Hello,

Our university space club gives shows at schools and science fairs. For these we need a radio-controlled solar rover with a small arm, two a year. It drives over a yard of sand, gravel and stones, takes samples from low stands beside the track and carries one back.

With the arm folded it has to fit in a van bay 850 mm long, 800 mm wide and 800 mm high. Two people lift it in and out, so 20 kg is the limit.

On level ground it should do 0.2 m/s. It must climb a 15° slope and turn on the spot. With an 80 mm block under any one wheel position, all the others must stay on the ground.

The arm must hold a 150 g sample 400 mm out from the axis on which its base turns, and grip things up to 75 mm wide. One small sample, up to 25 mm across, travels in a lidded container within the arm's reach.

The rover runs on 12 V. Without sun it must last an hour at an average of 30 W, and four hours of full sun should refill it. It must also charge from our 18 V mains adapters, which have 5.5 x 2.1 mm plugs. We run it in dry, dusty weather, but a shower may catch it on the way in.

Children stand close by. Anyone must be able to stop wheels and arm at once, even while the arm is moving. Releasing the stop must not start anything, and a lost radio link must stop it too.

Regards,
The outreach team

# The design

**What the yard and the arm ask for**

1. I size everything at the 20 kg limit, so each side carries 20 x 9.81 / 2 = 98 N. Three cases are hard: an 80 mm block under one wheel position, turning on the spot with the tyres scrubbing at full grip (I take 0.8), and 150 g on the outstretched arm.

**Six wheel positions on uneven ground**

2. A rigid six-wheeled frame would hang on the block. Springs would need 80 mm of travel and would unload the other wheels. I choose a rocker-bogie: on each side a bogie carries the front and middle stations, and a rocker joins it to the rear one.
   - A block under the middle station tilts the bogie by asin(80/224) = 21° and the rocker by 4° the other way. That makes 25° of the 30° available.
   - A block under the rear tilts the rocker by 9.2°. The body takes half, which leaves 4.6° of the 6° available.

3. A bar across the front, pivoted on the body and slotted over a pin on each front leg, holds the body at the mean angle of both rockers. It needs no gears.

4. The bogie pivots 72 mm above the ground, below its beam. In reverse at full grip the middle station then keeps (96 - 0.8 x 72)/224 = 17% of the bogie's load. With the pivot at the beam's height, 120 mm, it would keep nothing.

**Turning without steering gear**

5. Steered wheels would add actuators and pivots at the corners. I drive the two sides at different speeds instead, and pay in torque and in twisted beams.

6. Each station has two 100 mm wheels on one through axle, with the carrier between them, so the load doesn't hang to one side. The front station is the heaviest, at about 38 N. Grip limits its torque to 38 x 0.8 x 0.05 = 1.5 N m.
   - The 37 mm gearmotor stalls at 2.3 N m. A quarter of that, 0.58 N m, is too little for direct drive.
   - A 20:60 spur pair gives 1.6 N m rated after losses, and 3.4 N m at the drivers' 2.5 A limit.
   - The motor sits behind and above the axle, so that the tyres meet a step first.

7. Scrubbing twists the rocker through its legs. A closed 28 x 28 x 1.5 mm tube has a torsion constant of about 27,900 mm⁴; an open 32 mm channel of 2 mm sheet has about 250. The tube wins.

8. A wedged wheel pushes with 3.4/0.05 = 68 N, which puts about 15 N m on a corner between leg and rocker. M3 bolts in 3.7 mm holes would let the corner tip. Two 5 mm spring sleeves, 16 mm apart, go through holes reamed in both pieces together. Each carries about 950 N, or 950/(2 x 1.5 x 5) = 63 MPa on the tube's walls.

**A body that takes fittings**

9. The frame is 32 mm channel in 2 mm aluminium 5052-H32, bolted with M3. Most members have 8 mm holes at 16 mm pitch. A welded tube frame would need new drilling for every board or bracket.

**Holding 150 g at arm's length**

10. The links are 125, 125 and 60 mm, with a 138 mm gripper: 448 mm from shoulder to fingertips. Standard servos stall at 2.2 N m, and I allow half, 1.1 N m.

| Axis | Needs at most | Has |
|---|---|---|
| Base, on a 15° slope | 1.4 x sin 15° = 0.36 N m | 1.1 |
| Shoulder | about 1.05 N m, at 35° of lean | 1.1 |
| Elbow, forearm level | 0.46 (sample) + 0.40 (links) = 0.86 N m | 1.1 |
| Wrist pitch | about 0.36 N m | 1.1 |

   Without help the shoulder would need about 1.4 N m at 75° of lean. Two tension springs take off 2 x 11.2 N x 27 mm = 0.6 N m there.

11. The turret turns in a 50 x 65 x 7 mm ball bearing between turned aluminium rings. The base servo only drives it, so its 6 mm output carries no tilting moment.

12. Mini servos turn the wrist and close the gripper. Two geared cranks and two links keep the fingers parallel, and they open to 100 x sin 63° = 89 mm. At half stall each finger presses with 0.275/(2 x 0.05) = 2.75 N. With friction of 0.6 the two pads hold 3.3 N, against the sample's 1.5 N.

**Sun, battery and stopping**

13. Four 9 W laminates in series cover a 660 x 432 mm roof and give 2 A at 18 V. They charge a 12 V, 3 Ah nickel pack. Closed frames of foam tape keep rain from the holes for their leads.

14. Two latching stop buttons lie in series with the coil of the power relay. One hangs on a plate under the left upper rail; the other is at the rear. Both stand about 600 mm or more from the base axis, and the fingertips reach 448 mm. On the floor panel, 237 mm from the axis, a hand would have to go into the arm's sweep. A small relay seals the circuit in, so only a separate reset button restores power. The controller opens the same circuit if the link is lost. Plain servos couldn't tell it where the sagged arm stands, and would jump at reset. I take serial servos, which report their position over the signal wire, so that the controller can start them where they stand.

15. The 6 V supply gives 15 A, against 4 x 3 + 2 x 1.4 = 14.8 A with every servo stalled. That leaves 1%, so it needs a larger module or a current limit.

**Cables across moving joints**

16. At the rockers, bogies, turret and wrist roll, each cable is held on both sides of the joint and hangs in a free loop between. Clips snap into the channels' 8 mm holes. Printed saddles take the ties on the arm.

**Making, at two a year**

No tool pays at this volume.
- Channels, plates, panels and roof tray: laser-cut 5052-H32, folded where needed. Rocker pivot, bogie pivot and sleeve holes are reamed.
- Rocker beams: 6063-T6 tube, bent, then drilled and reamed in a jig.
- Hubs, posts and bearing rings: turned 6061-T6.
- Pins, axles and pinions: C45 steel. Axle gears: 7075-T6. Bushes: phosphor bronze.
- Arm, gripper, wheels and gear guards: PA12, printed from powder, so shells and bosses come in one piece.
- Bought: gearmotors, servos and horns, turret bearing, tyres, laminates, pack, drivers, charge controller, relay, switches, radio and screws.

**Assembly and service**

1. Bolt up the lower frame with hangers, uprights, mast, deck and floor.
2. Fit the electrics while the bay is open.
3. Build the arm from the base servo outward; tie its leads.
4. Add upper rails, struts, shelf, rear panel, stop plate and roof.
5. Build rockers and bogies aside and hang them on their pins; fit the cross bar last.

A wheel comes off with two screws. The pack charges in place.

**Check against the brief**

- Size: met, 767 x 692 x 714 mm over screw heads, motor plates and axle ends, arm folded.
- Mass: not shown yet. The budget is 14.5 kg; adding up the pieces gives an estimate of 16.6 kg, which leaves 3.4 kg under the limit for the brakes and covers it still needs. Their mass has to be worked out. To be weighed with them.
- Speed: met, 50 rpm x 0.314 m = 0.26 m/s unloaded. With a rolling drag of 0.2, level ground takes about 5% of the motors' stall torque, which leaves about 0.25 m/s.
- Slope: torque met, 0.74 of 1.6 N m a station with the same rolling drag. Grip on loose sand is to be tested.
- Turning on the spot: torque met for short turns, 1.5 N m at full grip against 3.4 at the drivers' limit. The rated 1.6 leaves only 5%, on an assumed grip, so the motors' heat in long turns has to be worked out; to be tested on gravel.
- 80 mm block: met at all six stations, but on one tyre of each pair. The block also rolls the body by up to about 3.5°, which lifts the other tyre by up to about 7 mm on hard ground. A narrow stone under one tyre still lifts its twin.
- Arm: 150 g at 400 mm not shown. On level ground and without brakes the shoulder has only 5% in hand, on an assumed rating; reaching downhill on a slope can take it past 1.1 N m. It needs stronger springs or a stronger servo, then a test. Opening met, 89 mm.
- Container: met for size, with a 32 mm bore. It stands 332 mm from the base axis. The lid needs a place to wait, so a second, empty cup stands beside it, 313 mm from the axis and at 78° of the base's 80°. Lifting the lid, parking it and dropping the sample in are to be tested.
- One hour at 30 W: met with a fresh pack, 36 Wh. To be tested as it ages.
- Refill: met on paper, 3 x 1.4 / 2 = 2.1 h of full sun.
- Mains adapter: met, a 5.5 x 2.1 mm socket at the rear feeds the charge controller's 18 V input.
- Stops: cutting the power to wheels and arm, and starting nothing on release, are met by the circuit; to be tested. A lost link cuts the power through the controller, whose software is to be tested too. Standing still at once is missed: the arm sags, and nothing surely holds the wheels on a slope.
- Dust and shower: to be tested. The roof is closed, but the sides are open and the suspension's pivots have no seals. The roof's front edge lies behind the main switch, fuse box, radio, relay and terminal strip, and the boards are bare: all need covers.
- Cost: not costed.

Weak spots still open:
- The fingertips stop about 130 mm above the ground, so samples need stands. The team must say how low theirs are.
- The gear housings skid 15.5 mm above the ground between the tyres. If the yard's stones lift them, the wheels must grow.
- The bogie pivots clear the ground by about 60 mm, so an 80 mm stone can't pass between front and middle wheels. They must rise by 20 mm, which leaves the middle station (96 - 0.8 x 92)/224 = 10% in reverse.
- The base servo's lead dips to about 78 mm above the ground under the body and can catch a stone. It must be tied up.

Weak spots that must go:
- The arm has no brakes: it sags in a stop. Until the start from the reported position is tested, the servos may still jump at reset, so it must be clear first. The four axes in the table need brakes that grip when the power goes; the shoulder and elbow must be sized again for their mass, and the 6 V supply for any stronger servo.
- The wheels have no brakes either, so chock them on a slope. The gearmotors need such brakes too, for at least 20 x 9.81 x sin 15° x 0.05 = 2.5 N m at the wheels in all; they draw on the 30 W. A longer motor doesn't fit, as its end stands 2 mm from the inner wheel, so the brakes' place has to be worked out.
- The axles stick out 28 mm past the rims and turn beside children's feet. They must be cut to end inside the rims.

The model that follows has none of these changes. Before release it needs them all, and a reset tried with the arm stretched out.

design.py (build123d, millimetres) builds the pieces and their assembly, and ends with product, the parts list, where each made piece names the folder of its shop programs. Its other words: bodies: what moves as one, the first standing still; joins: how the copies of a body hold; joints: a tree, each at 0 in the pose drawn; stops: copies that meet at the end of a range; loops: pins that close a linkage; couples: gears, screws, belts and cables; rolls: how it runs on the floor; springs: their two ends; cables: drawn only; order: each copy with the way it comes from, and how far; show: about six seconds of the product at work; along: threaded on before the wire is fixed; yearly: how many are made in a year; spec: the ratings, loads, sizes and flows of such a product; drives: what moves each axis; tools: tool points with their payload; tolerances: datums, sizes and fits that matter, by piece. Part 1 of 4:

FILE: design.py
"""Solar rover on a rocker-bogie chassis, with a six-servo arm. x across, y to the rear, z up."""
import math
from collections import defaultdict
from dataclasses import dataclass
from itertools import pairwise

from build123d import *


# ---- Channel system: 32 mm channel, 8 mm holes at 16 mm pitch, ringed by 3.7 mm holes on a 16 mm circle
SHEET, PLATE, BEND_R = 2, 3, 2
CHANNEL, PITCH, BIG_HOLE, BOLT_HOLE, RING = 32, 16, 8, 3.7, 16
HALF = CHANNEL / 2
RING_STEP = RING / 2 * math.cos(math.radians(45))  # a ring hole's offset, along and across
NEST = 0.1  # play on each side where one channel straddles another
NARROW, WIDE = CHANNEL - 2 * (SHEET + NEST), CHANNEL + 2 * (SHEET + NEST)
LAP, RELIEF, BUTT = 29, 1, 0.2  # length of ears and tongues, their step back from the bend, gap at a butting end
REAM_STOCK = 0.4
SCREW_HOLE, CABLE_HOLE, GROMMET_BORE = 3.4, 14, 10
WASHER, LARGE_WASHER = (3.2, 7, 0.5), (3.2, 9, 0.8)  # bore, outside and thickness: ISO 7089 and ISO 7093

# ---- Body
SIDE_X = 248  # middle plane of side rails, struts, posts, rockers and wheel pairs
OUTER_X, INNER_X = SIDE_X + HALF, SIDE_X - HALF
LOWER_Z, UPPER_Z, TOP_Z = 308, 516, 676  # middles of the three levels of rails
SIDE_RAIL, UPPER_RAIL, TOP_RAIL = 704, 384, 320
UPPER_Y, TOP_Y = SIDE_RAIL - UPPER_RAIL, 352  # front ends
LOWER_CROSS_Y, UPPER_CROSS_Y, TOP_CROSS_Y = (176, 464, 656), (336, 624), (368, 624)
UPRIGHT_Y, POST_Y, REAR_POST_Y = (368, 528, 688), 400, 656
STRUT, STRUT_ANGLE, STRUT_FOOT = 304, 37, (66, 338)  # foot: y and z of the middle of its lower end
BAR_W, BRACE_TAIL = 12, 2  # flat bar; spare holes past a brace's lower bolt
ANGLE_LEG, ANGLE_HOLE = 18, 11  # angle section, and its holes from the heel
MAST_Y, MAST_H, MAST_STAY_Z, MAST_STAY_AT = 48, 288, 500, 144
DECK_Z = LOWER_Z + HALF + 2 * SHEET  # top of deck and floor
SHELF_Z = UPPER_Z + HALF + 2 * SHEET
DECK_W, DECK_Y, FLOOR_Y, SHELF_Y = 456, (3, 175), (177, 670), (322, 638)
PANEL_SHEET = 1.5  # floor, shelf and covers
PANEL_BOLT_X = 184

# ---- Roof
ROOF_W, ROOF_L, ROOF_EDGE, ROOF_Y, ROOF_SHEET = 660, 432, 17, 468, 1.2
BEARER, BEARER_WALL, BEARER_L = 15, 1, 650  # two square tubes carry the tray from edge to edge
ROOF_STUD_D, ROOF_STUD_L, ROOF_STUD_X = 3, 25, (88 + RING_STEP, SIDE_X + RING_STEP, 318)  # the first two pass through the rails
ROOF_Z = TOP_Z + HALF + SHEET + BEARER + ROOF_SHEET  # top of the tray
STRIP_W, STRIP_L, STRIP_T, STRIP_GAP, STRIPS = 156, 404, 2, 3, 4
TAPE_W, TAPE_T, TAPE_INSET = 12, 2, 0.5  # a closed frame under each strip keeps the rain from its leads, and takes up its expansion
TAPE_END_L = STRIP_W - 2 * (TAPE_W + TAPE_INSET)
STRIP_X = [(k - (STRIPS - 1) / 2) * (STRIP_W + STRIP_GAP) for k in range(STRIPS)]
ROOF_WINDOW, ROOF_WINDOW_Y = (96, 180), 510  # within each frame of tape, to lighten the tray and cool the strip
ROOF_CABLE, ROOF_WAY = 4, 8  # the strips' leads, and the holes for their grommets

# ---- Suspension
ROCKER_Y, ROCKER_Z, ROCKER_SWING = UPRIGHT_Y[0], 242, 6
FRONT_LEG_Y, REAR_LEG_Y, ROCKER_END_Y = 208, 624, 720
ROCKER_TUBE, ROCKER_WALL = 28, 1.5  # a closed section, because skid steering twists the rocker
ROCKER_CREST, ROCKER_BEND_R = 80, 200  # from here both ends droop by the swing, and leave a finger 27 under the side rail at the stops
LEG_W = ROCKER_TUBE + 2 * (SHEET + NEST)
SLEEVE_D, SLEEVE_WALL, SLEEVE_L, SLEEVE_PRESS = 5, 0.5, 32, 0.04  # two ISO 13337 spring sleeves fix the angle of each corner, and its bolts pass through them
STAY_END = 7  # the rear stay, past its bolts
BOGIE_Z, BOGIE_SWING, BOGIE_Y = 120, 30, (64, 384)
BOGIE_DROP, LOBE_R, LOBE_SLANT = 48, 11, 25  # the pivot hangs low on two cheeks, so that traction doesn't tip the bogie
CHEEK_SPAN, CHEEK_PAIR = 48, NARROW - 2 * (SHEET + NEST)  # their posts from the pivot, and their width inside the beam
BOGIE_PIVOT_Z = BOGIE_Z - BOGIE_DROP
AXLE_Y = (112, 336, 704)
HANGER_SPAN, ROCKER_STOP_Y = 64, 56
STOP_D, STOP_SPIGOT = 10, PLATE - 0.3  # posts end the swing, and their spigots hold a pivot's two plates in line
FORK_TOP_Z = 206
FORK_Z = (FORK_TOP_Z, FORK_TOP_Z - 2 * PITCH)  # where the bogie's fork plates are bolted to the leg
LEG_FOOT_Z = 160
POST_D = 6
PIN_D, PIN_PLAY, PIN_HEAD, PIN_HEAD_T, CLIP_GROOVE, CLIP_T = 6, 0.04, 12, 4, 5, 0.7
BUSH_L, BUSH_FLANGE, BUSH_FLANGE_T, BUSH_PRESS = 5, 12, 1.8, 0.03
DIFF_Y, DIFF_Z, DIFF_H, DIFF_DROP = 172, 186, 20, 10  # differential bar: front face, pivot, height, pivot under its top
DIFF_HALF, DIFF_END, DIFF_SPLICE_X, DIFF_SLOT = 228, (168, 284), (180, 220), (15, 6.5)
DIFF_SCREW_X = 12 * PITCH

# ---- Wheel stations
WHEEL_D, TYRE_BORE, WHEEL_X = 100, 84, 59  # WHEEL_X: each wheel from the middle of its pair
AXLE_Z = WHEEL_D / 2
RIM_W, RIM_LIP, RIM_WALL, WHEEL_WEB = 22, 88, 2.4, 3
AXLE_D, AXLE_L, FLAT_DEPTH, JOURNAL = 6, 196, 0.5, 26
HUB_D, HUB_L, HUB_PILOT = 24, 10, 3
MODULE, PINION_TEETH, GEAR_TEETH, GEAR_FACE, GEAR_HUB, BACKLASH = 1, 20, 60, 8, 16, 0.1  # a steel pinion on an aluminium gear, under dry-film lubricant
GEAR_DISTANCE = MODULE * (PINION_TEETH + GEAR_TEETH) / 2
THRUST_X, GEAR_X, MOTOR_X, GEAR_L = 18, 42, 22, 16  # bush flange with its end play, outer face of the gears, motor's face, length over teeth and hub
COLLAR_L = GEAR_X - GEAR_L - HALF - 0.2  # the outer bush's collar, which centres the motor plate
HUB_X = WHEEL_X - WHEEL_WEB / 2 - HUB_L
MOTOR_D, MOTOR_OFFSET, MOTOR_BOSS, MOTOR_PCD = 37, 7, 12, 31  # 37 mm gearbox: offset 6 mm D-shaft in a 12 mm boss, M3 holes on a 31 mm circle
MOTOR_RISE = 40  # the motor sits behind and above its axle, so that the tyres meet a step first
MOTOR_TAPS = [Vector(MOTOR_OFFSET, 0) + Vector(MOTOR_PCD / 2, 0).rotate(Axis.Z, angle) for angle in (-90, -30, 30, 90)]  # from the shaft
MOTOR_PLATE_BOLTS = (2 * PITCH - RING_STEP, 3 * PITCH + RING_STEP)  # down the carrier
CARRIER_FOOT_Z = 34
GEAR_HOLES, GEAR_HOLE_D, GEAR_HOLE_R = 6, 12, 18.5  # lighten the axle gear
GUARD_R, GUARD_WALL, GUARD_FACE, GUARD_GAP = (34.5, 21), 2, 1.5, 1.5  # a cup shuts each spur pair against its motor plate: round axle and gearbox
GUARD_BOSS, GUARD_EAR, GUARD_BORE = 8, 6, 7  # its two screw bosses, the plate's ears, and the hole for the axle


# ================================================================ Frame pieces: laser-cut and folded, base on z = 0
@dataclass(frozen=True)
class Channel:
    """A channel along x with its flanges up. Ears carry the flanges past an end, tongues the web."""
    start: float
    end: float
    rings: tuple  # stations with a ring of bolt holes
    holes: tuple  # stations with a large hole
    width: float = CHANNEL
    ears: tuple = (0, 0)
    tongues: float = 0
    reamed: tuple = ()  # stations whose flange holes take bushes
    web_rings: tuple = None  # if they differ from the flanges'
    web_holes: tuple = None
    web_bolts: tuple = ()  # further bolt holes, x and y
    flange_bolts: tuple = ()  # further bolt holes in the flanges, x and height
    pinned: tuple = ()  # stations of corners, with two holes for spring sleeves
    nose: bool = False  # a tab of the web is folded up between the first ears

    @property
    def sleeves(self):
        return [(s + k * RING_STEP, HALF - k * RING_STEP) for s in self.pinned for k in (-1, 1)]


def row(first, last, step=PITCH):
    return tuple(first + k * step for k in range(round((last - first) / step) + 1))


def both_ways(stations):
    return tuple(sorted({*stations, *(-s for s in stations)}))


def ring_holes(stations, across=0):
    return [(s + i * RING_STEP, across + j * RING_STEP) for s in stations for i in (-1, 1) for j in (-1, 1)]


def pierced_strip(x0, x1, y0, y1, middle, holes, rings, bolts=(), laps=(), lap_y=None, sleeves=()):
    """One flat face of a channel, with its ears or tongues and the holes that fall on it."""
    with BuildSketch() as strip:
        with Locations((x0, y0)):
            Rectangle(x1 - x0, y1 - y0, align=Align.MIN)
        for end, way, length in zip((x0, x1), (-1, 1), laps):
            if length:
                with Locations((end, sum(lap_y) / 2)):
                    RectangleRounded(2 * length, lap_y[1] - lap_y[0], SHEET)
        box = strip.sketch.bounding_box()
        on_it = lambda stations: [s for s in stations if box.min.X + 9 < s < box.max.X - 9]
        for spots, d in (([(s, middle) for s in on_it(holes)], BIG_HOLE), ([*ring_holes(on_it(rings), middle), *bolts], BOLT_HOLE), (sleeves, SLEEVE_D)):
            if spots:
                with Locations(*spots):
                    Circle(d / 2, mode=Mode.SUBTRACT)
    return strip.sketch


def bend_zone(x0, x1, y, side, sheet=SHEET):
    """The quarter round between a base on z = 0 and a flange whose outer face is at y."""
    outer = BEND_R + sheet
    with BuildPart() as zone:
        with BuildSketch(Plane.YZ.offset(x0)):
            with Locations((y - side * outer, outer)):
                Circle(outer)
                Circle(BEND_R, mode=Mode.SUBTRACT)
                Rectangle(outer, outer, align=(Align.MIN if side > 0 else Align.MAX, Align.MAX), mode=Mode.INTERSECT)
        extrude(amount=x1 - x0)
    return zone.part


def channel(c):
    corner = BEND_R + SHEET
    flat = c.width / 2 - corner
    web_holes = c.holes if c.web_holes is None else c.web_holes
    web_rings = c.rings if c.web_rings is None else c.web_rings
    web = pierced_strip(c.start, c.end, -flat, flat, 0, web_holes, web_rings, c.web_bolts, (c.tongues, c.tongues), (RELIEF - flat, flat - RELIEF))
    flange = pierced_strip(c.start, c.end, corner, CHANNEL, HALF, c.holes, c.rings, c.flange_bolts, c.ears, (corner + RELIEF, CHANNEL), c.sleeves)
    with BuildPart() as part:
        walls = [extrude(web, SHEET, (0, 0, 1), mode=Mode.PRIVATE)]
        for side in (-1, 1):
            walls.append(extrude(Plane.XZ.offset(-side * c.width / 2) * flange, SHEET, (0, -side, 0), mode=Mode.PRIVATE))
            walls.append(bend_zone(c.start, c.end, side * c.width / 2, side))
        add(walls)
        if c.nose:
            front, tab = c.start - c.ears[0], flat - RELIEF
            add(block(front + corner, c.start, -tab, tab, 0, SHEET))
            add(bend_zone(-tab, tab, -front, 1).rotate(Axis.Z, 90))
            add(block(front, front + SHEET, -tab, tab, corner, CHANNEL))
    return part.part


def rail(length):
    return Channel(0, length, row(HALF, length - HALF, CHANNEL), row(HALF, length - HALF))


def straddling(span):
    """An upright between two rails whose middles are span apart."""
    stations = row(0, span)
    return Channel(HALF + BUTT, span - HALF - BUTT, (0, span), stations[:1] + stations[2:-2] + stations[-1:], WIDE, (LAP, LAP))


def on_rocker(y):
    """The rocker beam's middle line at y: y and z."""
    return Vector(y, ROCKER_Z - max(abs(y - ROCKER_Y) - ROCKER_CREST, 0) * math.tan(math.radians(ROCKER_SWING)))


FRONT_LEG_TOP, REAR_LEG_TOP = on_rocker(FRONT_LEG_Y).Y, on_rocker(REAR_LEG_Y).Y
FRONT_RAIL_SCREWS = (-116, -96, -42)
CROSS_END = INNER_X - SHEET - 1
CROSS_RINGS = both_ways(row(24, SIDE_X, CHANNEL))
CROSS_HOLES = both_ways((*row(8, SIDE_X - 2 * PITCH), SIDE_X))
CROSS_TONGUE = SIDE_X + LAP - HALF - CROSS_END
CARRIER_SPAN = BOGIE_Z - AXLE_Z
REAR_LEG_SPAN = REAR_LEG_TOP - BOGIE_Z
FORK_STATIONS = tuple(FRONT_LEG_TOP - z for z in FORK_Z)
BOGIE_HOLES, BOGIE_NOSE = row(BOGIE_Y[0] + HALF, BOGIE_Y[1] - HALF), 6
CHANNELS = {
    "Side rail": rail(SIDE_RAIL),
    "Upper rail": rail(UPPER_RAIL),
    "Top rail": rail(TOP_RAIL),
    "Cross rail": Channel(-CROSS_END, CROSS_END, CROSS_RINGS, CROSS_HOLES, tongues=CROSS_TONGUE),
    "Front rail": Channel(-CROSS_END, CROSS_END, (), (), tongues=CROSS_TONGUE, web_rings=both_ways((56, PANEL_BOLT_X, SIDE_X)),
                          flange_bolts=tuple((x, HALF) for x in FRONT_RAIL_SCREWS)),
    "Upright": straddling(UPPER_Z - LOWER_Z),
    "Roof post": straddling(TOP_Z - UPPER_Z),
    "Strut": Channel(0, STRUT, (HALF, MAST_STAY_AT, STRUT - HALF), row(HALF, STRUT - HALF), web_rings=(STRUT - HALF,)),
    "Bogie beam": Channel(BOGIE_Y[0] + BOGIE_NOSE, BOGIE_Y[1], (FRONT_LEG_Y - CHEEK_SPAN, FRONT_LEG_Y + CHEEK_SPAN), tuple(y for y in BOGIE_HOLES if y not in AXLE_Y), NARROW,
                          (BOGIE_NOSE, 0), web_rings=(), web_holes=BOGIE_HOLES, pinned=AXLE_Y[:2], nose=True),
    "Heel beam": Channel(REAR_LEG_Y - HALF + SHEET + 1, AXLE_Y[2] + HALF, (), row(REAR_LEG_Y + 2 * PITCH, AXLE_Y[2] - 2 * PITCH), NARROW,
                         web_holes=row(REAR_LEG_Y, AXLE_Y[2]), pinned=(REAR_LEG_Y, AXLE_Y[2])),
    "Front leg": Channel(HALF + BUTT, FRONT_LEG_TOP - LEG_FOOT_Z, FORK_STATIONS, row(*FORK_STATIONS), LEG_W, (LAP, 0),
                         web_rings=(), web_holes=FORK_STATIONS[:1], web_bolts=((FRONT_LEG_TOP - DIFF_Z, 0),), pinned=(0,)),
    "Rear leg": Channel(HALF + BUTT, REAR_LEG_SPAN - HALF - BUTT, (), row(REAR_LEG_SPAN / 2 - PITCH, REAR_LEG_SPAN / 2 + PITCH), LEG_W, (LAP, LAP), pinned=(0, REAR_LEG_SPAN)),
    "Wheel carrier": Channel(HALF + BUTT, BOGIE_Z - CARRIER_FOOT_Z, (), (2 * PITCH, 3 * PITCH, CARRIER_SPAN), ears=(LAP, 0), reamed=(CARRIER_SPAN,),
                             web_holes=(2 * PITCH, 3 * PITCH), flange_bolts=tuple((s, HALF + RING_STEP) for s in MOTOR_PLATE_BOLTS), pinned=(0,)),
}


def make_side_rail():
    return channel(CHANNELS["Side rail"])


def make_upper_rail():
    return channel(CHANNELS["Upper rail"])


def make_top_rail():
    return channel(CHANNELS["Top rail"])


def make_cross_rail():
    return channel(CHANNELS["Cross rail"])


def make_front_rail():
    return channel(CHANNELS["Front rail"])


def make_upright():
    return channel(CHANNELS["Upright"])


def make_roof_post():
    return channel(CHANNELS["Roof post"])


def make_strut():
    return channel(CHANNELS["Strut"])


def make_bogie_beam():
    return channel(CHANNELS["Bogie beam"])


def make_heel_beam():
    return channel(CHANNELS["Heel beam"])


def make_front_leg():
    return channel(CHANNELS["Front leg"])


def make_rear_leg():
    return channel(CHANNELS["Rear leg"])


def make_wheel_carrier():
    return channel(CHANNELS["Wheel carrier"])


def drilled(spots, d=BOLT_HOLE):
    with BuildSketch() as holes:
        with Locations(*spots):
            Circle(d / 2)
    return holes.sketch


def ring_hole(centre, along, across, angle=0):
    """One hole of the ring about centre, on a member that rises at angle; along and across are 1 or -1."""
    return Vector(*centre) + Vector(along * RING_STEP, across * RING_STEP).rotate(Axis.Z, angle)


def diagonal(centre, angle=0):
    return [ring_hole(centre, k, k, angle) for k in (-1, 1)]


STAY_FOOT = diagonal((AXLE_Y[2], BOGIE_Z))[1]  # the rear carrier's upper bolt
STAY_HEAD = on_rocker(STAY_FOOT.X)
ROCKER_ORIGIN = on_rocker(ROCKER_Y)
ROCKER_PATH = [on_rocker(y) - ROCKER_ORIGIN for y in (FRONT_LEG_Y - HALF, ROCKER_Y - ROCKER_CREST, ROCKER_Y + ROCKER_CREST, ROCKER_END_Y)]
ROCKER_SOLID = (FRONT_LEG_Y, ROCKER_Y - ROCKER_CREST, ROCKER_Y, ROCKER_Y + ROCKER_CREST, REAR_LEG_Y, ROCKER_END_Y)  # the row of holes pauses here
ROCKER_ROW = [on_rocker(y) - ROCKER_ORIGIN for y in row(FRONT_LEG_Y, ROCKER_END_Y) if min(abs(y - s) for s in ROCKER_SOLID) > PITCH]
ROCKER_SLEEVES = [p - ROCKER_ORIGIN for y in (FRONT_LEG_Y, REAR_LEG_Y) for p in diagonal(on_rocker(y))]
ROCKER_SEATS = (BIG_HOLE, [Vector(0, 0)]), (SLEEVE_D, ROCKER_SLEEVES)  # reamed
ROCKER_HOLES = (BIG_HOLE, ROCKER_ROW), (BOLT_HOLE, [STAY_HEAD - ROCKER_ORIGIN])


def make_rocker_beam():
    """Square tube with two shallow bends. The origin is on the pivot, whose axis is z."""
    with BuildPart() as beam:
        with BuildLine() as path:
            FilletPolyline(*ROCKER_PATH, radius=ROCKER_BEND_R)
        with BuildSketch(Plane(origin=ROCKER_PATH[0], x_dir=(0, 0, 1), z_dir=ROCKER_PATH[1] - ROCKER_PATH[0])):
            Rectangle(ROCKER_TUBE, ROCKER_TUBE)
            Rectangle(ROCKER_TUBE - 2 * ROCKER_WALL, ROCKER_TUBE - 2 * ROCKER_WALL, mode=Mode.SUBTRACT)
        sweep(path=path.line)
        for d, spots in ROCKER_SEATS + ROCKER_HOLES:
            with Locations(*spots):
                Hole(d / 2)
    return beam.part


def on_strut(station):
    return Vector(*STRUT_FOOT) + Vector(station, 0).rotate(Axis.Z, STRUT_ANGLE)


def gusset(first, second):
    """A link plate over two rings of holes; its origin is the middle of the first."""
    with BuildPart() as plate:
        with BuildSketch():
            SlotCenterPoint((second[0] - first[0]) / 2, (0, 0), CHANNEL - 2 * SHEET)
            add(drilled([p - first[0] for end in (first, second) for p in diagonal(*end)]), mode=Mode.SUBTRACT)
        extrude(amount=SHEET)
    return plate.part


FOOT_GUSSET = (Vector(5 * PITCH, LOWER_Z), 0), (on_strut(HALF), STRUT_ANGLE)
HEAD_GUSSET = (Vector(UPPER_Y + HALF, UPPER_Z), 90), (on_strut(STRUT - HALF), STRUT_ANGLE)


def make_foot_gusset():
    return gusset(*FOOT_GUSSET)


def make_head_gusset():
    return gusset(*HEAD_GUSSET)


def flat_bar(span, tail):
    """Perforated flat bar along x: bolts at 0 and span, and tail spare holes past the second."""
    count = round(span / PITCH)
    stations = [span * k / count for k in range(count + tail + 1)]
    with BuildPart() as bar:
        with BuildSketch():
            SlotCenterPoint((stations[-1] / 2, 0), (0, 0), BAR_W)
            add(drilled([(s, 0) for s in stations]), mode=Mode.SUBTRACT)
        extrude(amount=SHEET)
    return bar.part


BRACE_RISE = TOP_Z - UPPER_Z
BACK_STAY = ring_hole((-88, UPPER_Z + SHEET), 1, 1), ring_hole((PANEL_BOLT_X, TOP_Z + SHEET), 1, 1)  # x and z
MAST_STAY = Vector(MAST_Y - RING_STEP, MAST_STAY_Z), ring_hole(on_strut(MAST_STAY_AT), -1, 1, STRUT_ANGLE)  # y and z


def make_brace():
    return flat_bar(math.hypot(BRACE_RISE, BRACE_RISE), BRACE_TAIL)


def make_back_stay():
    return flat_bar((BACK_STAY[1] - BACK_STAY[0]).length, 0)


def make_mast_stay():
    return flat_bar((MAST_STAY[1] - MAST_STAY[0]).length, 0)


def angle_section(base_x, base_w, base_cuts, flange_x, flange_h, flange_cuts):
    """An angle along x with its heel on the axis: the base runs to +y, the flange up. Cuts are drawn as x and distance from the heel."""
    corner = BEND_R + SHEET
    with BuildPart() as part:
        with BuildSketch():
            with Locations((flange_x[0], corner)):
                Rectangle(flange_x[1] - flange_x[0], base_w - corner, align=Align.MIN)
            if base_x != flange_x:
                with Locations((base_x[0], corner + RELIEF)):
                    Rectangle(base_x[1] - base_x[0], base_w - corner - RELIEF, align=Align.MIN)
            add(base_cuts, mode=Mode.SUBTRACT)
        extrude(amount=SHEET)
        with BuildSketch(Plane.XZ):
            with Locations((flange_x[0], corner)):
                Rectangle(flange_x[1] - flange_x[0], flange_h - corner, align=Align.MIN)
            if flange_cuts:
                add(flange_cuts, mode=Mode.SUBTRACT)
        extrude(amount=-SHEET)
        add(bend_zone(*flange_x, 0, -1))
    return part.part


def make_rear_post():
    ends = both_ways([BRACE_RISE / 2 + k * RING_STEP for k in (-1, 1)])
    reach, clear = BRACE_RISE / 2 + LAP - HALF, BRACE_RISE / 2 - HALF - BUTT
    return angle_section((-reach, reach), ANGLE_LEG, drilled([(s, ANGLE_HOLE) for s in ends]), (-clear, clear), ANGLE_LEG, None)


def make_rear_stay():
    """Props the rocker's tail on the rear carrier; symmetric, so that it serves left and right."""
    half = (STAY_HEAD - STAY_FOOT).length / 2
    ends = (-half - STAY_END, half + STAY_END)
    return angle_section(ends, ANGLE_LEG, drilled([(s, ANGLE_HOLE) for s in (-half, half)]), ends, ANGLE_LEG, None)


MAST_FOOT_Z = LOWER_Z - HALF
MAST_FRONT_Y = MAST_Y - RING_STEP - ANGLE_HOLE
CAMERA_Z, LAMP_Z, EYE_PITCH = MAST_FOOT_Z + MAST_H - 13, MAST_FOOT_Z + MAST_H - 41, 12


FOOT_SECTION, FOOT_L, FOOT_BEVEL, FOOT_TAP = (12, 30), 22, 20, 8  # braces the mast on the rail
FOOT_AT = Vector(SIDE_X - FOOT_SECTION[0] / 2, MAST_FRONT_Y + SHEET, LOWER_Z + HALF)
FOOT_DOWN = [Vector(SIDE_X - RING_STEP, MAST_Y + k * RING_STEP, FOOT_AT.Z) for k in (-1, 1)]
FOOT_FRONT = [Vector(INNER_X - SHEET + ANGLE_HOLE, FOOT_AT.Y, FOOT_AT.Z + z) for z in (16, 25)]


def make_mast_foot():
    """A bar end whose back is bevelled to clear the strut."""
    width, height = FOOT_SECTION
    slant = height / 2 * math.tan(math.radians(FOOT_BEVEL))
    with BuildPart() as foot:
        with BuildSketch(Plane.YZ):
            Polygon((0, 0), (FOOT_L + slant, 0), (FOOT_L - slant, height), (0, height), align=None)
        extrude(amount=width / 2, both=True)
        for spots, out in ((FOOT_DOWN, (0, 0, -1)), (FOOT_FRONT, (0, -1, 0))):
            with Locations(*[Plane(origin=p - FOOT_AT, z_dir=out) for p in spots]):
                Hole(1.5, FOOT_TAP)
                Hole(1.25, FOOT_TAP + 2)
    return foot.part


def make_mast():
    """Its base lies on the side rail's inner flange; the flange starts above the rail."""
    side = [(MAST_H - z + MAST_FOOT_Z, ANGLE_HOLE) for z in (LOWER_Z - RING_STEP, LOWER_Z + RING_STEP, MAST_STAY_Z)]
    front = [(MAST_H - z + k * EYE_PITCH / 2 + MAST_FOOT_Z, ANGLE_HOLE) for z in (CAMERA_Z, LAMP_Z) for k in (-1, 1)]
    front += [(MAST_H - p.Z + MAST_FOOT_Z, ANGLE_HOLE) for p in FOOT_FRONT]
    return angle_section((0, MAST_H), ANGLE_LEG, drilled(side), (0, MAST_H - CHANNEL - 3 * SHEET), ANGLE_LEG, drilled(front))


# ---- Differential: a bar that see-saws on the body and holds it at the mean angle of the rockers
DIFF_PIVOT_HOLE, DIFF_TOP = 6.3, 16
DIFF_LIP, DIFF_NOTCH, DIFF_HANGER_T = 10, 8, 4  # a lip under the bar, notched for the splice nuts; the hanger's plate


def make_cross_bar():
    corner, rods = BEND_R + SHEET, both_ways(DIFF_SPLICE_X)
    face = drilled([(s, DIFF_DROP) for s in both_ways(row(PITCH, DIFF_HALF - 20))]) + drilled([(0, DIFF_DROP)], DIFF_PIVOT_HOLE)
    with BuildPart() as bar:
        add(angle_section((-DIFF_HALF, DIFF_HALF), DIFF_H - corner, face, (-DIFF_HALF, DIFF_HALF), DIFF_TOP, drilled([(s, ANGLE_HOLE - 1) for s in rods])))
        add(bend_zone(-DIFF_HALF, DIFF_HALF, DIFF_H, 1))
        with BuildSketch(Plane.XZ.offset(-DIFF_H)):
            with Locations((0, corner)):
                Rectangle(2 * DIFF_HALF, DIFF_LIP - corner, align=(Align.CENTER, Align.MIN))
            add(drilled([(s, DIFF_LIP) for s in rods], DIFF_NOTCH), mode=Mode.SUBTRACT)
        extrude(amount=SHEET)
    return bar.part


def make_cross_bar_end():
    """Nests over the bar's end; symmetric, so that it serves left and right."""
    middle, half = sum(DIFF_END) / 2, (DIFF_END[1] - DIFF_END[0]) / 2
    with BuildSketch() as face:
        with Locations(*[(s, DIFF_DROP + SHEET) for s in both_ways([SIDE_X + 1 - middle])]):
            SlotOverall(*DIFF_SLOT)
        add(drilled([(s, DIFF_DROP + SHEET) for s in both_ways((0, middle - DIFF_SCREW_X, half - 7))]))
    top = drilled([(s, ANGLE_HOLE - 1 + SHEET) for s in both_ways([x - middle for x in DIFF_SPLICE_X])])
    return angle_section((-half, half), DIFF_H + SHEET, face.sketch, (-half, half), DIFF_TOP + SHEET, top)


DIFF_HANGER_BOLTS = [ring_hole((side * 24, LOWER_Z + SHEET - DIFF_Z), side, 1) for side in (-1, 1)]


def make_cross_bar_hanger():
    top = LOWER_Z + HALF - DIFF_Z
    with BuildPart() as plate:
        with BuildSketch() as outline:
            Polygon((-9, -9), (9, -9), (9, top - 60), (38, top - 24), (38, top), (-38, top), (-38, top - 24), (-9, top - 60), align=None)
            fillet(outline.vertices(), 5)
            add(drilled([(0, 0), *DIFF_HANGER_BOLTS]), mode=Mode.SUBTRACT)
        extrude(amount=DIFF_HANGER_T)
    return plate.part


ROCKER_STOP = ROCKER_STOP_Y, (ROCKER_TUBE + STOP_D) / 2 / math.cos(math.radians(ROCKER_SWING)) + ROCKER_STOP_Y * math.tan(math.radians(ROCKER_SWING))  # meets the tube's top
BOGIE_STOP = (LOBE_R + STOP_D / 2) / math.cos(math.radians(LOBE_SLANT + BOGIE_SWING)), 0  # meets the cheeks
HANGER_BOLTS = [ring_hole((side * HANGER_SPAN, LOWER_Z - ROCKER_Z), side, 1) for side in (-1, 1)]
FORK_BOLTS = [ring_hole((0, z - BOGIE_PIVOT_Z), k, k) for z, k in zip(FORK_Z, (1, -1))]


def pivot_holes(stop):
    """For the pin and the spigots of the two posts: reamed in one jig."""
    return [(0, 0), (-stop[0], stop[1]), stop]


def make_rocker_hanger():
    """Origin on the pivot. The notch clears the ear of the upright above."""
    top, wide, notch = LOWER_Z + HALF - SHEET - ROCKER_Z, HANGER_SPAN + 14, HALF + SHEET
    with BuildPart() as plate:
        with BuildSketch() as outline:
            right = [(16, -13), (ROCKER_STOP_Y + 10, 17), (wide, top - 30), (wide, top), (notch, top), (notch, top - 31)]
            Polygon(*right, *[(-x, y) for x, y in reversed(right)], align=None)
            fillet(outline.vertices(), 4)
            for side in (-1, 1):
                with Locations((side * 34, 30)):
                    SlotOverall(40, 10, rotation=90 - side * 25, mode=Mode.SUBTRACT)
            add(drilled(HANGER_BOLTS), mode=Mode.SUBTRACT)
            add(drilled(pivot_holes(ROCKER_STOP), PIN_D), mode=Mode.SUBTRACT)
        extrude(amount=PLATE)
    return plate.part


def make_bogie_fork():
    """Origin on the pivot."""
    top, foot = FORK_Z[0] - BOGIE_PIVOT_Z + 13, BOGIE_STOP[0] + 8
    with BuildPart() as plate:
        with BuildSketch() as outline:
            right = [(foot, -10), (foot, 7), (HALF, 30), (HALF, top)]
            Polygon(*right, *[(-x, y) for x, y in reversed(right)], align=None)
            fillet(outline.vertices(), 6)
            add(drilled(FORK_BOLTS), mode=Mode.SUBTRACT)
            add(drilled(pivot_holes(BOGIE_STOP), PIN_D), mode=Mode.SUBTRACT)
        extrude(amount=PLATE)
    return plate.part


CHEEK_POST = CHEEK_SPAN + RING_STEP, BOGIE_DROP - RING_STEP


def make_bogie_cheek():
    """Origin on the pivot. The lobe's flanks end the swing."""
    apex, root, rim = LOBE_R / math.sin(math.radians(LOBE_SLANT)), BOGIE_DROP - HALF - 4, 6
    with BuildPart() as plate:
        with BuildSketch() as outline:
            right = [((apex + root) * math.tan(math.radians(LOBE_SLANT)), root), *[(CHEEK_POST[0] + rim, CHEEK_POST[1] + k * rim) for k in (-1, 1)]]
            Polygon((0, -apex), *right, *[(-x, y) for x, y in reversed(right)], align=None)
            fillet([v for v in outline.vertices() if v.Y > 0], rim - 1)
            fillet(outline.vertices().sort_by(Axis.Y)[0], LOBE_R)
            Circle(BIG_HOLE / 2, mode=Mode.SUBTRACT)
            add(drilled(pivot_holes(CHEEK_POST)[1:], PIN_D), mode=Mode.SUBTRACT)
        extrude(amount=PLATE)
    return plate.part


def off_axle(spot):
    """A point of the gearbox's face, as seen from the axle: to the rear and up."""
    return (Vector(GEAR_DISTANCE, 0) + spot).rotate(Axis.Z, MOTOR_RISE)


MOTOR_PLATE_SEATS = [Vector(0, 0), off_axle((0, 0))]
MOTOR_PLATE_FIXINGS = [Vector(RING_STEP, CARRIER_SPAN - s) for s in MOTOR_PLATE_BOLTS]


GEARBOX_AT = GEAR_DISTANCE + MOTOR_OFFSET
GUARD_SCREWS = [Vector(-GUARD_R[0] - GUARD_BOSS / 2 + 1, 0), Vector(GEARBOX_AT + GUARD_R[1] + GUARD_BOSS / 2 - 1, 0)]
GUARD_H = GEAR_X + GUARD_GAP + GUARD_FACE - MOTOR_X - PLATE


def guard_outline(inset=0):
    """Round the axle, on the origin, and the gearbox, on +x."""
    big, small = (r - inset for r in GUARD_R)
    flank = Vector(0, 1).rotate(Axis.Z, -math.degrees(math.asin((big - small) / GEARBOX_AT)))
    with BuildSketch() as outline:
        with BuildLine():
            start, end = flank * big, flank * small + (GEARBOX_AT, 0)
            mirror(Line(start, end), Plane.XZ)
            ThreePointArc(start, (-big, 0), (start.X, -start.Y))
            ThreePointArc(end, (GEARBOX_AT + small, 0), (end.X, -end.Y))
        make_face()
    return outline.sketch


def make_motor_plate():
    """Origin on the axle. Its two reamed holes, on the bush's collar and the gearbox's boss, fix the gears' centre distance; its rim is the skid."""
    guard_screws = [p.rotate(Axis.Z, MOTOR_RISE) for p in GUARD_SCREWS]
    with BuildPart() as plate:
        with BuildSketch() as outline:
            rim = guard_outline().rotate(Axis.Z, MOTOR_RISE)
            add(rim)
            ears = [*guard_screws, MOTOR_PLATE_FIXINGS[0]]
            add(drilled(ears, 2 * GUARD_EAR))
            fillet([v for v in outline.vertices() if rim.wire().distance_to(v) < 0.01 and min((Vector(v) - p).length for p in ears) < GUARD_EAR + 0.01], 3)
            add(drilled(MOTOR_PLATE_SEATS, MOTOR_BOSS), mode=Mode.SUBTRACT)
            add(drilled([*MOTOR_PLATE_FIXINGS, *map(off_axle, MOTOR_TAPS), *guard_screws], SCREW_HOLE), mode=Mode.SUBTRACT)
        extrude(amount=PLATE)
    return plate.part


def make_gear_guard():
    """Origin on the axle; the rim lies on the motor plate at z = 0. Symmetric, so that it serves left and right."""
    with BuildPart() as guard:
        extrude(guard_outline(), GUARD_H, (0, 0, 1))
        fillet(guard.edges().group_by(Axis.Z)[-1], GUARD_FACE)
        add(rod(GUARD_BOSS, 0, SHELL_SCREW_L, *GUARD_SCREWS))
        extrude(guard_outline(GUARD_WALL), GUARD_H - GUARD_FACE, (0, 0, 1), mode=Mode.SUBTRACT)
        add(rod(PILOT, 0, SHELL_SCREW_L, *GUARD_SCREWS), mode=Mode.SUBTRACT)
        Hole(GUARD_BORE / 2)
    return guard.part


BEARER_Y, BEARER_HOLES = [y + RING_STEP for y in TOP_CROSS_Y], both_ways(ROOF_STUD_X)
ROOF_FIXINGS = [(x, y) for y in BEARER_Y for x in BEARER_HOLES]
STRIP_JOINTS, STRIP_LINK, STRIP_LINK_Y = both_ways((0, STRIP_W + STRIP_GAP)), 32, 305  # the strips' leads
CLIP_EYE, CLIP_EYE_Z, ROOF_OUTLET_X = 4, 8, 200
ROOF_OUTLETS = [(side * ROOF_OUTLET_X, TOP_CROSS_Y[0] - side * (HALF + CLIP_EYE_Z)) for side in (1, -1)]  # each over a clip on the cross rail
ROOF_WAYS = [*[(x + side * STRIP_LINK, STRIP_LINK_Y) for x in STRIP_JOINTS for side in (-1, 1)], *ROOF_OUTLETS]


def make_roof_tray():
    """Built face down: the top of the roof is z = 0."""
    corner = BEND_R + ROOF_SHEET
    with BuildPart() as tray:
        with BuildSketch():
            Rectangle(ROOF_W - 2 * corner, ROOF_L - 2 * corner)
            for spots, d in ((ROOF_FIXINGS, ROOF_STUD_D), (ROOF_WAYS, ROOF_WAY)):
                add(drilled([(x, ROOF_Y - y) for x, y in spots], d), mode=Mode.SUBTRACT)
            with Locations(*[(x, ROOF_Y - ROOF_WINDOW_Y) for x in STRIP_X]):
                RectangleRounded(*ROOF_WINDOW, 10, mode=Mode.SUBTRACT)
        extrude(amount=ROOF_SHEET)
        for turn in (0, 90, 180, 270):
            length, reach = (ROOF_W, ROOF_L) if turn % 180 == 0 else (ROOF_L, ROOF_W)
            run = length / 2 - corner
            add(bend_zone(-run, run, reach / 2, 1, ROOF_SHEET).rotate(Axis.Z, turn))
            with BuildSketch(Plane.XZ.rotated((0, 0, turn)).offset(-reach / 2)):
                with Locations((0, corner)):
                    Rectangle(2 * run, ROOF_EDGE - corner, align=(Align.CENTER, Align.MIN))
            extrude(amount=ROOF_SHEET)
    return tray.part


def make_roof_bearer():
    with BuildPart() as bearer:
        with BuildSketch(Plane.YZ):
            Rectangle(BEARER, BEARER)
            Rectangle(BEARER - 2 * BEARER_WALL, BEARER - 2 * BEARER_WALL, mode=Mode.SUBTRACT)
        extrude(amount=BEARER_L / 2, both=True)
        with Locations(*[(x, 0) for x in BEARER_HOLES]):
            Hole(SCREW_HOLE / 2)
    return bearer.part


# ================================================================ Turned and milled pieces, axis z
def turned(outline):
    """A solid of revolution from (radius, z) corners."""
    with BuildPart() as part:
        with BuildSketch(Plane.XZ):
            Polygon(*outline, align=None)
        revolve(axis=Axis.Z)
    return part.part


EDGE = 0.3  # broken edges and lead-ins
PIN_PLAY_END = 0.5
PIN_GRIP = CHANNEL + 2 * PLATE + PIN_PLAY_END
PIN_TAIL = 2.5


def make_pivot_pin():
    """The head bears at z = 0; the groove takes a DIN 6799 5 clip."""
    r, head, groove = (PIN_D - PIN_PLAY) / 2, PIN_HEAD / 2, PIN_GRIP + CLIP_T + 0.1
    end = groove + PIN_TAIL
    return turned([(0, -PIN_HEAD_T), (head - EDGE, -PIN_HEAD_T), (head, EDGE - PIN_HEAD_T), (head, 0), (r, 0), (r, PIN_GRIP), (CLIP_GROOVE / 2, PIN_GRIP),
                   (CLIP_GROOVE / 2, groove), (r, groove), (r, end - 0.5), (r - 0.5, end), (0, end)])


def flanged_bush(flange_d, flange_t):
    """The flange bears at z = 0."""
    bore, seat, flange = PIN_D / 2, (BIG_HOLE + BUSH_PRESS) / 2, flange_d / 2
    return turned([(bore, -flange_t), (flange - EDGE, -flange_t), (flange, EDGE - flange_t), (flange, 0), (seat, 0), (seat, BUSH_L - EDGE), (seat - EDGE, BUSH_L), (bore, BUSH_L)])


def make_bush():
    return flanged_bush(BUSH_FLANGE, BUSH_FLANGE_T)


def make_collar_bush():
    return flanged_bush(MOTOR_BOSS - PIN_PLAY, COLLAR_L)


BOGIE_PLAY = 0.3  # on each side, between bush and fork
CHEEK_FLANGE_T = (LEG_W - CHEEK_PAIR) / 2 - BOGIE_PLAY


def make_cheek_bush():
    return flanged_bush(BUSH_FLANGE, CHEEK_FLANGE_T)


POST_TAP, CHEEK_POST_L = 10, CHEEK_PAIR - 2 * PLATE


def spigot_post(length):
    """Its shoulders bear at z = 0 and z = length."""
    r, spigot, low, high = STOP_D / 2, (PIN_D - PIN_PLAY) / 2, -STOP_SPIGOT, length + STOP_SPIGOT
    half = [(0, low), (spigot - EDGE, low), (spigot, low + EDGE), (spigot, 0), (r, 0)]
    with BuildPart() as post:
        add(turned([*half, *[(x, length - z) for x, z in reversed(half)]]))
        for plane in (Plane.XY.offset(high), Plane(origin=(0, 0, low), z_dir=(0, 0, -1))):
            with Locations(plane):
                Hole(1.5, POST_TAP)
                Hole(1.25, POST_TAP + 3)
    return post.part


def make_stand_off_post():
    return spigot_post(CHANNEL)


def make_fork_post():
    return spigot_post(LEG_W)


def make_cheek_post():
    return spigot_post(CHEEK_POST_L)


DIFF_HANGER_Y = LOWER_CROSS_Y[0] + HALF
STUD_BODY, STUD_JOURNAL, STUD_D, STUD_TAP = DIFF_HANGER_Y - DIFF_Y - SHEET - 0.2, SHEET + 0.4, 11, 8.5


def make_cross_bar_stud():
    r, end = POST_D / 2, STUD_BODY + STUD_JOURNAL
    bore = [(1.5, end), (1.5, end - STUD_TAP), (1.25, end - STUD_TAP), (1.25, STUD_TAP), (1.5, STUD_TAP)]
    return turned([(1.5, 0), (STUD_D / 2 - EDGE, 0), (STUD_D / 2, EDGE), (STUD_D / 2, STUD_BODY), (r, STUD_BODY), (r, end - EDGE), (r - EDGE, end), *bore])


LEG_PIN_L, LEG_PIN_FOOT, LEG_PIN_FOOT_T = 32, 14, 2


def make_leg_pin():
    """Stands on the front leg and runs in the cross bar's slot; the foot spreads its moment on the web."""
    r, foot = POST_D / 2, LEG_PIN_FOOT / 2
    with BuildPart() as pin:
        add(turned([(0, 0), (foot, 0), (foot, LEG_PIN_FOOT_T), (r, LEG_PIN_FOOT_T), (r, LEG_PIN_L - EDGE), (r - EDGE, LEG_PIN_L), (0, LEG_PIN_L)]))
        for plane in (Plane.XY.offset(LEG_PIN_L), Plane(origin=(0, 0, 0), z_dir=(0, 0, -1))):
            with Locations(plane):
                Hole(1.5, POST_TAP)
                Hole(1.25, POST_TAP + 2.5)
    return pin.part


FLAT_R = (AXLE_D - PIN_PLAY) / 2 - FLAT_DEPTH  # from the axis to the flat of an axle


def make_axle():
    """The flats look to +x."""
    r, half = (AXLE_D - PIN_PLAY) / 2, AXLE_L / 2
    with BuildPart() as axle:
        add(turned([(0, -half), (r - EDGE, -half), (r, EDGE - half), (r, half - EDGE), (r - EDGE, half), (0, half)]))
        with BuildSketch(Plane.YZ.offset(FLAT_R)):
            with Locations(*[(0, side * (JOURNAL + WHEEL_X) / 2) for side in (-1, 1)]):
                Rectangle(AXLE_D, WHEEL_X - JOURNAL)
        extrude(amount=AXLE_D, mode=Mode.SUBTRACT)
    return axle.part


SPACER_L, SPACER_D, SPACER_BORE = HUB_X - THRUST_X, 10, 6.2


def make_axle_spacer():
    return turned([(SPACER_BORE / 2, 0), (SPACER_D / 2, 0), (SPACER_D / 2, SPACER_L), (SPACER_BORE / 2, SPACER_L)])


def set_screw_hole(z):
    with BuildPart() as hole:
        with BuildSketch(Plane.YZ):
            with Locations((0, z)):
                Circle(2)
        extrude(amount=HUB_D)
    return hole.part


HUB_BOLTS, HUB_SET_Z, HUB_SPIGOT = ((0, RING / 2), (0, -RING / 2)), HUB_L / 2, 10


def make_wheel_hub():
    bore, r, pilot, end = AXLE_D / 2, HUB_D / 2, HUB_SPIGOT / 2, HUB_L + HUB_PILOT
    with BuildPart() as hub:
        add(turned([(bore, 0), (r - EDGE, 0), (r, EDGE), (r, HUB_L - EDGE), (r - EDGE, HUB_L), (pilot, HUB_L), (pilot, end - EDGE), (pilot - EDGE, end), (bore, end)]))
        add(set_screw_hole(HUB_SET_Z), mode=Mode.SUBTRACT)
        with Locations(*HUB_BOLTS):
            Hole(1.5)
    return hub.part


def gear_outline(module, teeth, backlash, turn=0):
    """Involute teeth at 20 degrees, the first on +x."""
    pitch = module * teeth / 2
    base, tip, root = pitch * math.cos(math.radians(20)), pitch + module, pitch - 1.25 * module
    involute = lambda r: math.tan(a := math.acos(min(base / r, 1))) - a
    half = lambda r: (math.pi * module / 2 - backlash) / (2 * pitch) + involute(pitch) - involute(r)
    at = lambda r, a: (r * math.cos(a), r * math.sin(a))
    start = max(base, root)
    with BuildSketch() as outline:
        with BuildLine():
            for k in range(teeth):
                mid, step = math.radians(turn) + 2 * math.pi * k / teeth, 2 * math.pi / teeth
                for side in (-1, 1):
                    ThreePointArc(*[at(r, mid + side * half(r)) for r in (start, (start + tip) / 2, tip)])
                    if start > root:
                        Line(at(root, mid + side * half(root)), at(start, mid + side * half(start)))
                Line(at(tip, mid - half(tip)), at(tip, mid + half(tip)))
                Line(at(root, mid + half(root)), at(root, mid + step - half(root)))
        make_face()
    return outline.sketch


GEAR_SET_Z = GEAR_FACE + 4


def spur_gear(teeth):
    """Teeth from z = 0, then the hub with its M4 set screw on +x."""
    with BuildPart() as gear:
        extrude(gear_outline(MODULE, teeth, BACKLASH), GEAR_FACE, (0, 0, 1))
        add(turned([(0, 0), (GEAR_HUB / 2, 0), (GEAR_HUB / 2, GEAR_L - EDGE), (GEAR_HUB / 2 - EDGE, GEAR_L), (0, GEAR_L)]))
        Hole(AXLE_D / 2)
        add(set_screw_hole(GEAR_SET_Z), mode=Mode.SUBTRACT)
    return gear.part


def make_pinion():
    return spur_gear(PINION_TEETH)


GEAR_HOLES_AT = [Vector(GEAR_HOLE_R, 0).rotate(Axis.Z, (k + 0.5) * 360 / GEAR_HOLES) for k in range(GEAR_HOLES)]


def make_axle_gear():
    with BuildPart() as gear:
        add(spur_gear(GEAR_TEETH))
        with Locations(*GEAR_HOLES_AT):
            Hole(GEAR_HOLE_D / 2)
    return gear.part


def make_wheel():
    """A dished wheel with a lipped rim; the middle of its web is z = 0."""
    seat, lip, inner, w, web = TYRE_BORE / 2, RIM_LIP / 2, TYRE_BORE / 2 - RIM_WALL, RIM_W / 2, WHEEL_WEB / 2
    face = w - 3
    with BuildPart() as wheel:
        add(turned([(HUB_SPIGOT / 2 + 0.2, -web), (14, -web), (22, face - 2.2), (inner - 1, face - 2.2), (inner, face - 3.2), (inner, -w), (lip, -w), (lip, 1.5 - w), (seat, 1.5 - w),
                    (seat, w - 1.5), (lip, w - 1.5), (lip, w), (inner + 1, w), (inner - 1, face), (21, face), (13, web), (HUB_SPIGOT / 2 + 0.2, web)]))
        with PolarLocations(RING / 2, 4):
            Hole(1.7)
    return wheel.part


TYRE_W_SEAT, TREAD_GROOVE = RIM_W - 3, 1.2
TYRE_STRETCH = 2  # the bore is this much under the rim, so that it carries the drive


def make_tyre():
    bore, r, w = (TYRE_BORE - TYRE_STRETCH) / 2, WHEEL_D / 2, TYRE_W_SEAT / 2
    with BuildPart() as tyre:
        with BuildSketch(Plane.XZ) as section:
            with Locations((bore, 0)):
                Rectangle(r - bore, 2 * w, align=(Align.MIN, Align.CENTER))
            fillet(section.vertices().group_by(Axis.X)[-1], 4)
            with Locations((r, 0)):
                Circle(TREAD_GROOVE, mode=Mode.SUBTRACT)
        revolve(axis=Axis.Z)
    return tyre.part


# ================================================================ Arm
# Links are built with their joint's axis on z and their length on +x; -z is the near side, +y the underside.
ARM_X, ARM_Y = 0, 78
BASE_YAW, SHOULDER_LEAN, ELBOW_BEND, WRIST_BEND, CRANK_ANGLE = 10, -16, 73, 43, 5
LINK, WRIST_L, GRIPPER_L = 125, 60, 138
BASE_D, BASE_H, SHOULDER_H = 108, 25, 92  # heights above the deck
WALL, RUN, HORN_PLAY = 1.8, 0.25, 0.15  # printed shells, and the play of printed fits
NEAR, SEAM, FAR = -23, 7, 21.5  # a link's faces along its joint axis

CHEEK, CHEEK_GAP, BARREL, NOSE, WAIST = 27.5, 1, 24, 22.5, 16.5
FORK_DEPTH, SKIN_R = 25, 2.5
PIVOT_D, PIVOT_L, LEAD_IN = 10, 3, 0.5  # plain pivot opposite each horn, and the chamfer on printed fits
PANEL, PANEL_W, PANEL_SINK = (42, LINK - 38), 20, 1  # sunk panel on a link's near face
PILOT, CLEAR, HEAD_ROOM, BOSS_D = 2.3, 3.3, 6.6, 7  # for ST2.9 tapping screws
CONE, CONE_L, SEAM_BOSS, SHELL_SCREW_L = (6.6, 5), 1.5, 9, 13  # a cone round each shell screw locates the halves and takes the shear
HEAD_SEAT, NOSE_SCREWS = 3, [(LINK - 13, side * 15.5) for side in (-1, 1)]  # heads above the seam; beside the servo
FOREARM_SCREWS, UPPER_ARM_SCREWS = [(46, 0), (72, 0)], [(66, -12), (66, 12)]
LEAD_HOLE, LEAD_EXIT = 9, (LINK - 43, 10.5)  # passes a three-pin servo plug
UPPER_ARM_CLIP, FOREARM_CLIP = 56, 60  # eyes for the leads
LEAD_PITCH, TIE_W, TIE_T = 2.7, 2.5, 1  # servo leads side by side, and the strap of a cable tie
SADDLE_L, SADDLE_H, SADDLE_BAR, SADDLE_ROOT = 9, 3.6, 2, 4  # the leads are tied to a saddle where a service loop begins
SPRING_PIN_X, SPRING_EAR_Y, SPRING_D, SPRING_WIRE, SPRING_WINDOW = 76, 27, 6, 0.7, 50
SPRING_PIN_Z, SPRING_PIN_D, SPRING_PIN_L, TOWER_R = NEAR + 1.5, 3, 40, 21  # the pin is set in the cover with epoxy
SPLINE_D, SPLINE_TEETH, HORN_HUB, HORN_H, HORN_T, HORN_SINK = 5.9, 25, 9, 5.5, 2.5, 2  # 25T servo spline
HORN_ARM, HORN_WALL, COUNTERSINK = 8, 3.5, 6.72  # each link is screwed to its horn's arms with ISO 10642 M3 screws
STUB_W, STUB_Z, LEAD_SLOT = 4, 4, 4.6  # where a servo's lead leaves its case, above the base, and the slot that passes it


@dataclass(frozen=True)
class Servo:
    """A hobby servo: the origin is on its output axis, under the flange; the body runs to -x."""
    front: float
    back: float
    width: float
    below: float
    above: float
    boss: float
    flange: float
    tab: float
    bolts: tuple
    horn: float  # length of its double-arm horn
    horn_tap: float  # the horn's two M3 holes, from the axis
    stub: float  # where the lead's grommet ends, beyond the front or the back
    slot: float  # and where its slot in a pocket does

    @property
    def horn_top(self):
        return self.boss + 0.5 + HORN_H

    @property
    def horn_taps(self):
        return [(side * self.horn_tap, 0) for side in (-1, 1)]

    @property
    def lead_z(self):
        return STUB_Z - self.below


STANDARD = Servo(10, 31, 20.5, 28, 9, 11.5, 2.5, 7, tuple((x, y) for x in (13.5, -34.5) for y in (-5, 5)), 32, 12, 13, 16)  # flange holes on 48 x 10
MINI = Servo(8, 23, 16.5, 20, 7, 9, 2, 7.5, ((12.5, 0), (-27.5, 0)), 22, 7, -24.2, -24.5)


def block(x0, x1, y0, y1, z0, z1, radius=0):
    with BuildPart() as part:
        with BuildSketch(Plane.XY.offset(z0)) as outline:
            with Locations((x0, y0)):
                Rectangle(x1 - x0, y1 - y0, align=Align.MIN)
            if radius:
                fillet(outline.vertices(), radius)
        extrude(amount=z1 - z0)
    return part.part


def rod(d, z0, z1, *spots):
    with BuildPart() as part:
        extrude(Plane.XY.offset(z0) * drilled(spots or [(0, 0)], d), z1 - z0, (0, 0, 1))
    return part.part


def at_each(shape, spots, z=0):
    with BuildPart() as part:
        with Locations(*[(x, y, z) for x, y in spots]):
            add(shape)
    return part.part


def servo_pocket(s, x=0, seat=0):
    """Room for a servo that drops in along -z onto its flange, with a slot for its lead and pilot holes for its screws."""
    half, floor, mouth = s.width / 2 + RUN, seat - s.below - RUN, seat + s.above + RUN
    with BuildPart() as room:
        add(block(x - s.back - RUN, x + s.front + RUN, -half, half, floor, mouth))
        add(block(x - s.back - s.tab - RUN, x + s.front + s.tab + RUN, -half, half, seat, mouth))
        add(block(*sorted((x, x + s.slot)), -LEAD_SLOT / 2, LEAD_SLOT / 2, floor, mouth))
        add(rod(PILOT, seat - 9, seat, *[(x + bx, by) for bx, by in s.bolts]))
    return room.part


def horn_outline(s, play=0):
    with BuildSketch() as outline:
        Circle(HORN_HUB / 2 + 1 + play)
        SlotOverall(s.horn + 2 * play, HORN_ARM + 2 * play)
    return outline.sketch


def horn_pad(s, face):
    """The wall that a horn, sunk into the face z = face, is screwed to."""
    with BuildPart() as pad:
        extrude(Plane.XY.offset(face) * horn_outline(s, 2), HORN_SINK + HORN_WALL, (0, 0, 1))
    return pad.part


def horn_recess(s, face, room=1):
    """Where a horn sinks into the face z = face, and the holes for its screws, with room above their heads."""
    top, head, bore = face + HORN_SINK + HORN_WALL, COUNTERSINK / 2, CLEAR / 2
    with BuildPart() as recess:
        extrude(Plane.XY.offset(face) * horn_outline(s, HORN_PLAY), HORN_SINK, (0, 0, 1))
        add(rod(CLEAR, face, top))
        add(at_each(turned([(0, face), (bore, face), (bore, top - head + bore), (head, top), (head + RUN, top), (head + RUN, top + room), (0, top + room)]), s.horn_taps))
    return recess.part


def pivot_stub(root, tip):
    r, back = PIVOT_D / 2, math.copysign(LEAD_IN, root - tip)
    return turned([(0, root), (r, root), (r, tip + back), (r - LEAD_IN, tip), (0, tip)])


def bore(d, mouth, end):
    """A hole with a lead-in at its mouth."""
    r = d / 2
    return turned([(0, mouth), (r + LEAD_IN, mouth), (r, mouth + math.copysign(LEAD_IN, end - mouth)), (r, end), (0, end)])


def cones(spots, seam):
    """The spigots on a cover, which lies above z = seam."""
    return at_each(turned([(0, 0), (CONE[0] / 2, 0), (CONE[1] / 2, -CONE_L), (0, -CONE_L)]), spots, seam)


def cone_seats(spots, seam):
    """Their sockets, and the pilot holes under them."""
    root, tip, pilot, floor, end = CONE[0] / 2, CONE[1] / 2, PILOT / 2, -CONE_L - RUN, HEAD_SEAT - SHELL_SCREW_L - 1
    return at_each(turned([(0, 0), (root, 0), (tip, -CONE_L), (tip, floor), (pilot, floor), (pilot, end), (0, end)]), spots, seam)


def cover_holes(spots, seam):
    return rod(CLEAR, seam - CONE_L, seam + HEAD_SEAT, *spots) + rod(HEAD_ROOM, seam + HEAD_SEAT, LINK, *spots)


def saddle(leads):
    """A bridge on the face z = 0: the leads lie on it along x, and their tie passes under it."""
    half, tunnel = leads * LEAD_PITCH / 2, TIE_W / 2 + RUN
    with BuildPart() as bridge:
        add(block(-SADDLE_L / 2, SADDLE_L / 2, -half, half, -SADDLE_ROOT, SADDLE_H, 0.5))
        add(block(-tunnel, tunnel, -half, half, 0, SADDLE_H - SADDLE_BAR), mode=Mode.SUBTRACT)
    return bridge.part


def link_side(inset, forked):
    """Side outline of upper arm and forearm: two barrels and a waist. The forearm's neck steps in from its barrel."""
    with BuildSketch() as side:
        with BuildLine():
            leave = 28 if forked else 2
            start = Vector(0, BARREL - inset).rotate(Axis.Z, -leave)
            waist = [(32, WAIST), (LINK / 2, WAIST), (LINK - 33, WAIST + 2)] if forked else [(32, WAIST + 4), (LINK / 2, WAIST + 1), (LINK - 33, WAIST + 2)]
            top = Spline(start, *[(x, y - inset) for x, y in waist], (LINK, NOSE - inset), tangents=(Vector(1, 0).rotate(Axis.Z, -leave), (1, 0)))
            mirror(top, Plane.XZ)
            ThreePointArc(start, (inset - BARREL, 0), (start.X, -start.Y))
            ThreePointArc((LINK, NOSE - inset), (LINK + NOSE - inset, 0), (LINK, inset - NOSE))
        make_face()
    return side.sketch


def link_body(inset, forked):
    """A link's outer body, or with inset the room inside. A forked one widens toward its root."""
    with BuildPart() as body:
        near, far = (-CHEEK, CHEEK) if forked else (NEAR, FAR)
        extrude(Plane.XY.offset(near + inset) * link_side(inset, forked), far - near - 2 * inset, (0, 0, 1))
        if forked:
            with BuildSketch(Plane.XZ) as plan:
                levels = [(-LINK, CHEEK, CHEEK), (FORK_DEPTH + 3, CHEEK, CHEEK), (FORK_DEPTH + 28, -NEAR, FAR), (2 * LINK, -NEAR, FAR)]
                Polygon(*[(x, inset - n) for x, n, f in levels], *[(x, f - inset) for x, n, f in reversed(levels)], align=None)
                fillet([v for v in plan.vertices() if 0 < v.X < LINK], 30)
            extrude(amount=CHEEK, both=True, mode=Mode.INTERSECT)
        if not inset:
            flanks = [f for f in body.faces() if abs(f.normal_at().Z) < 0.01]
            fillet([e for f in flanks for e in f.edges() if e.bounding_box().size.Z < 10], SKIN_R)
    return body.part


def fork_gap():
    return block(-2 * BARREL, FORK_DEPTH, -2 * BARREL, 2 * BARREL, NEAR - CHEEK_GAP, FAR + CHEEK_GAP)
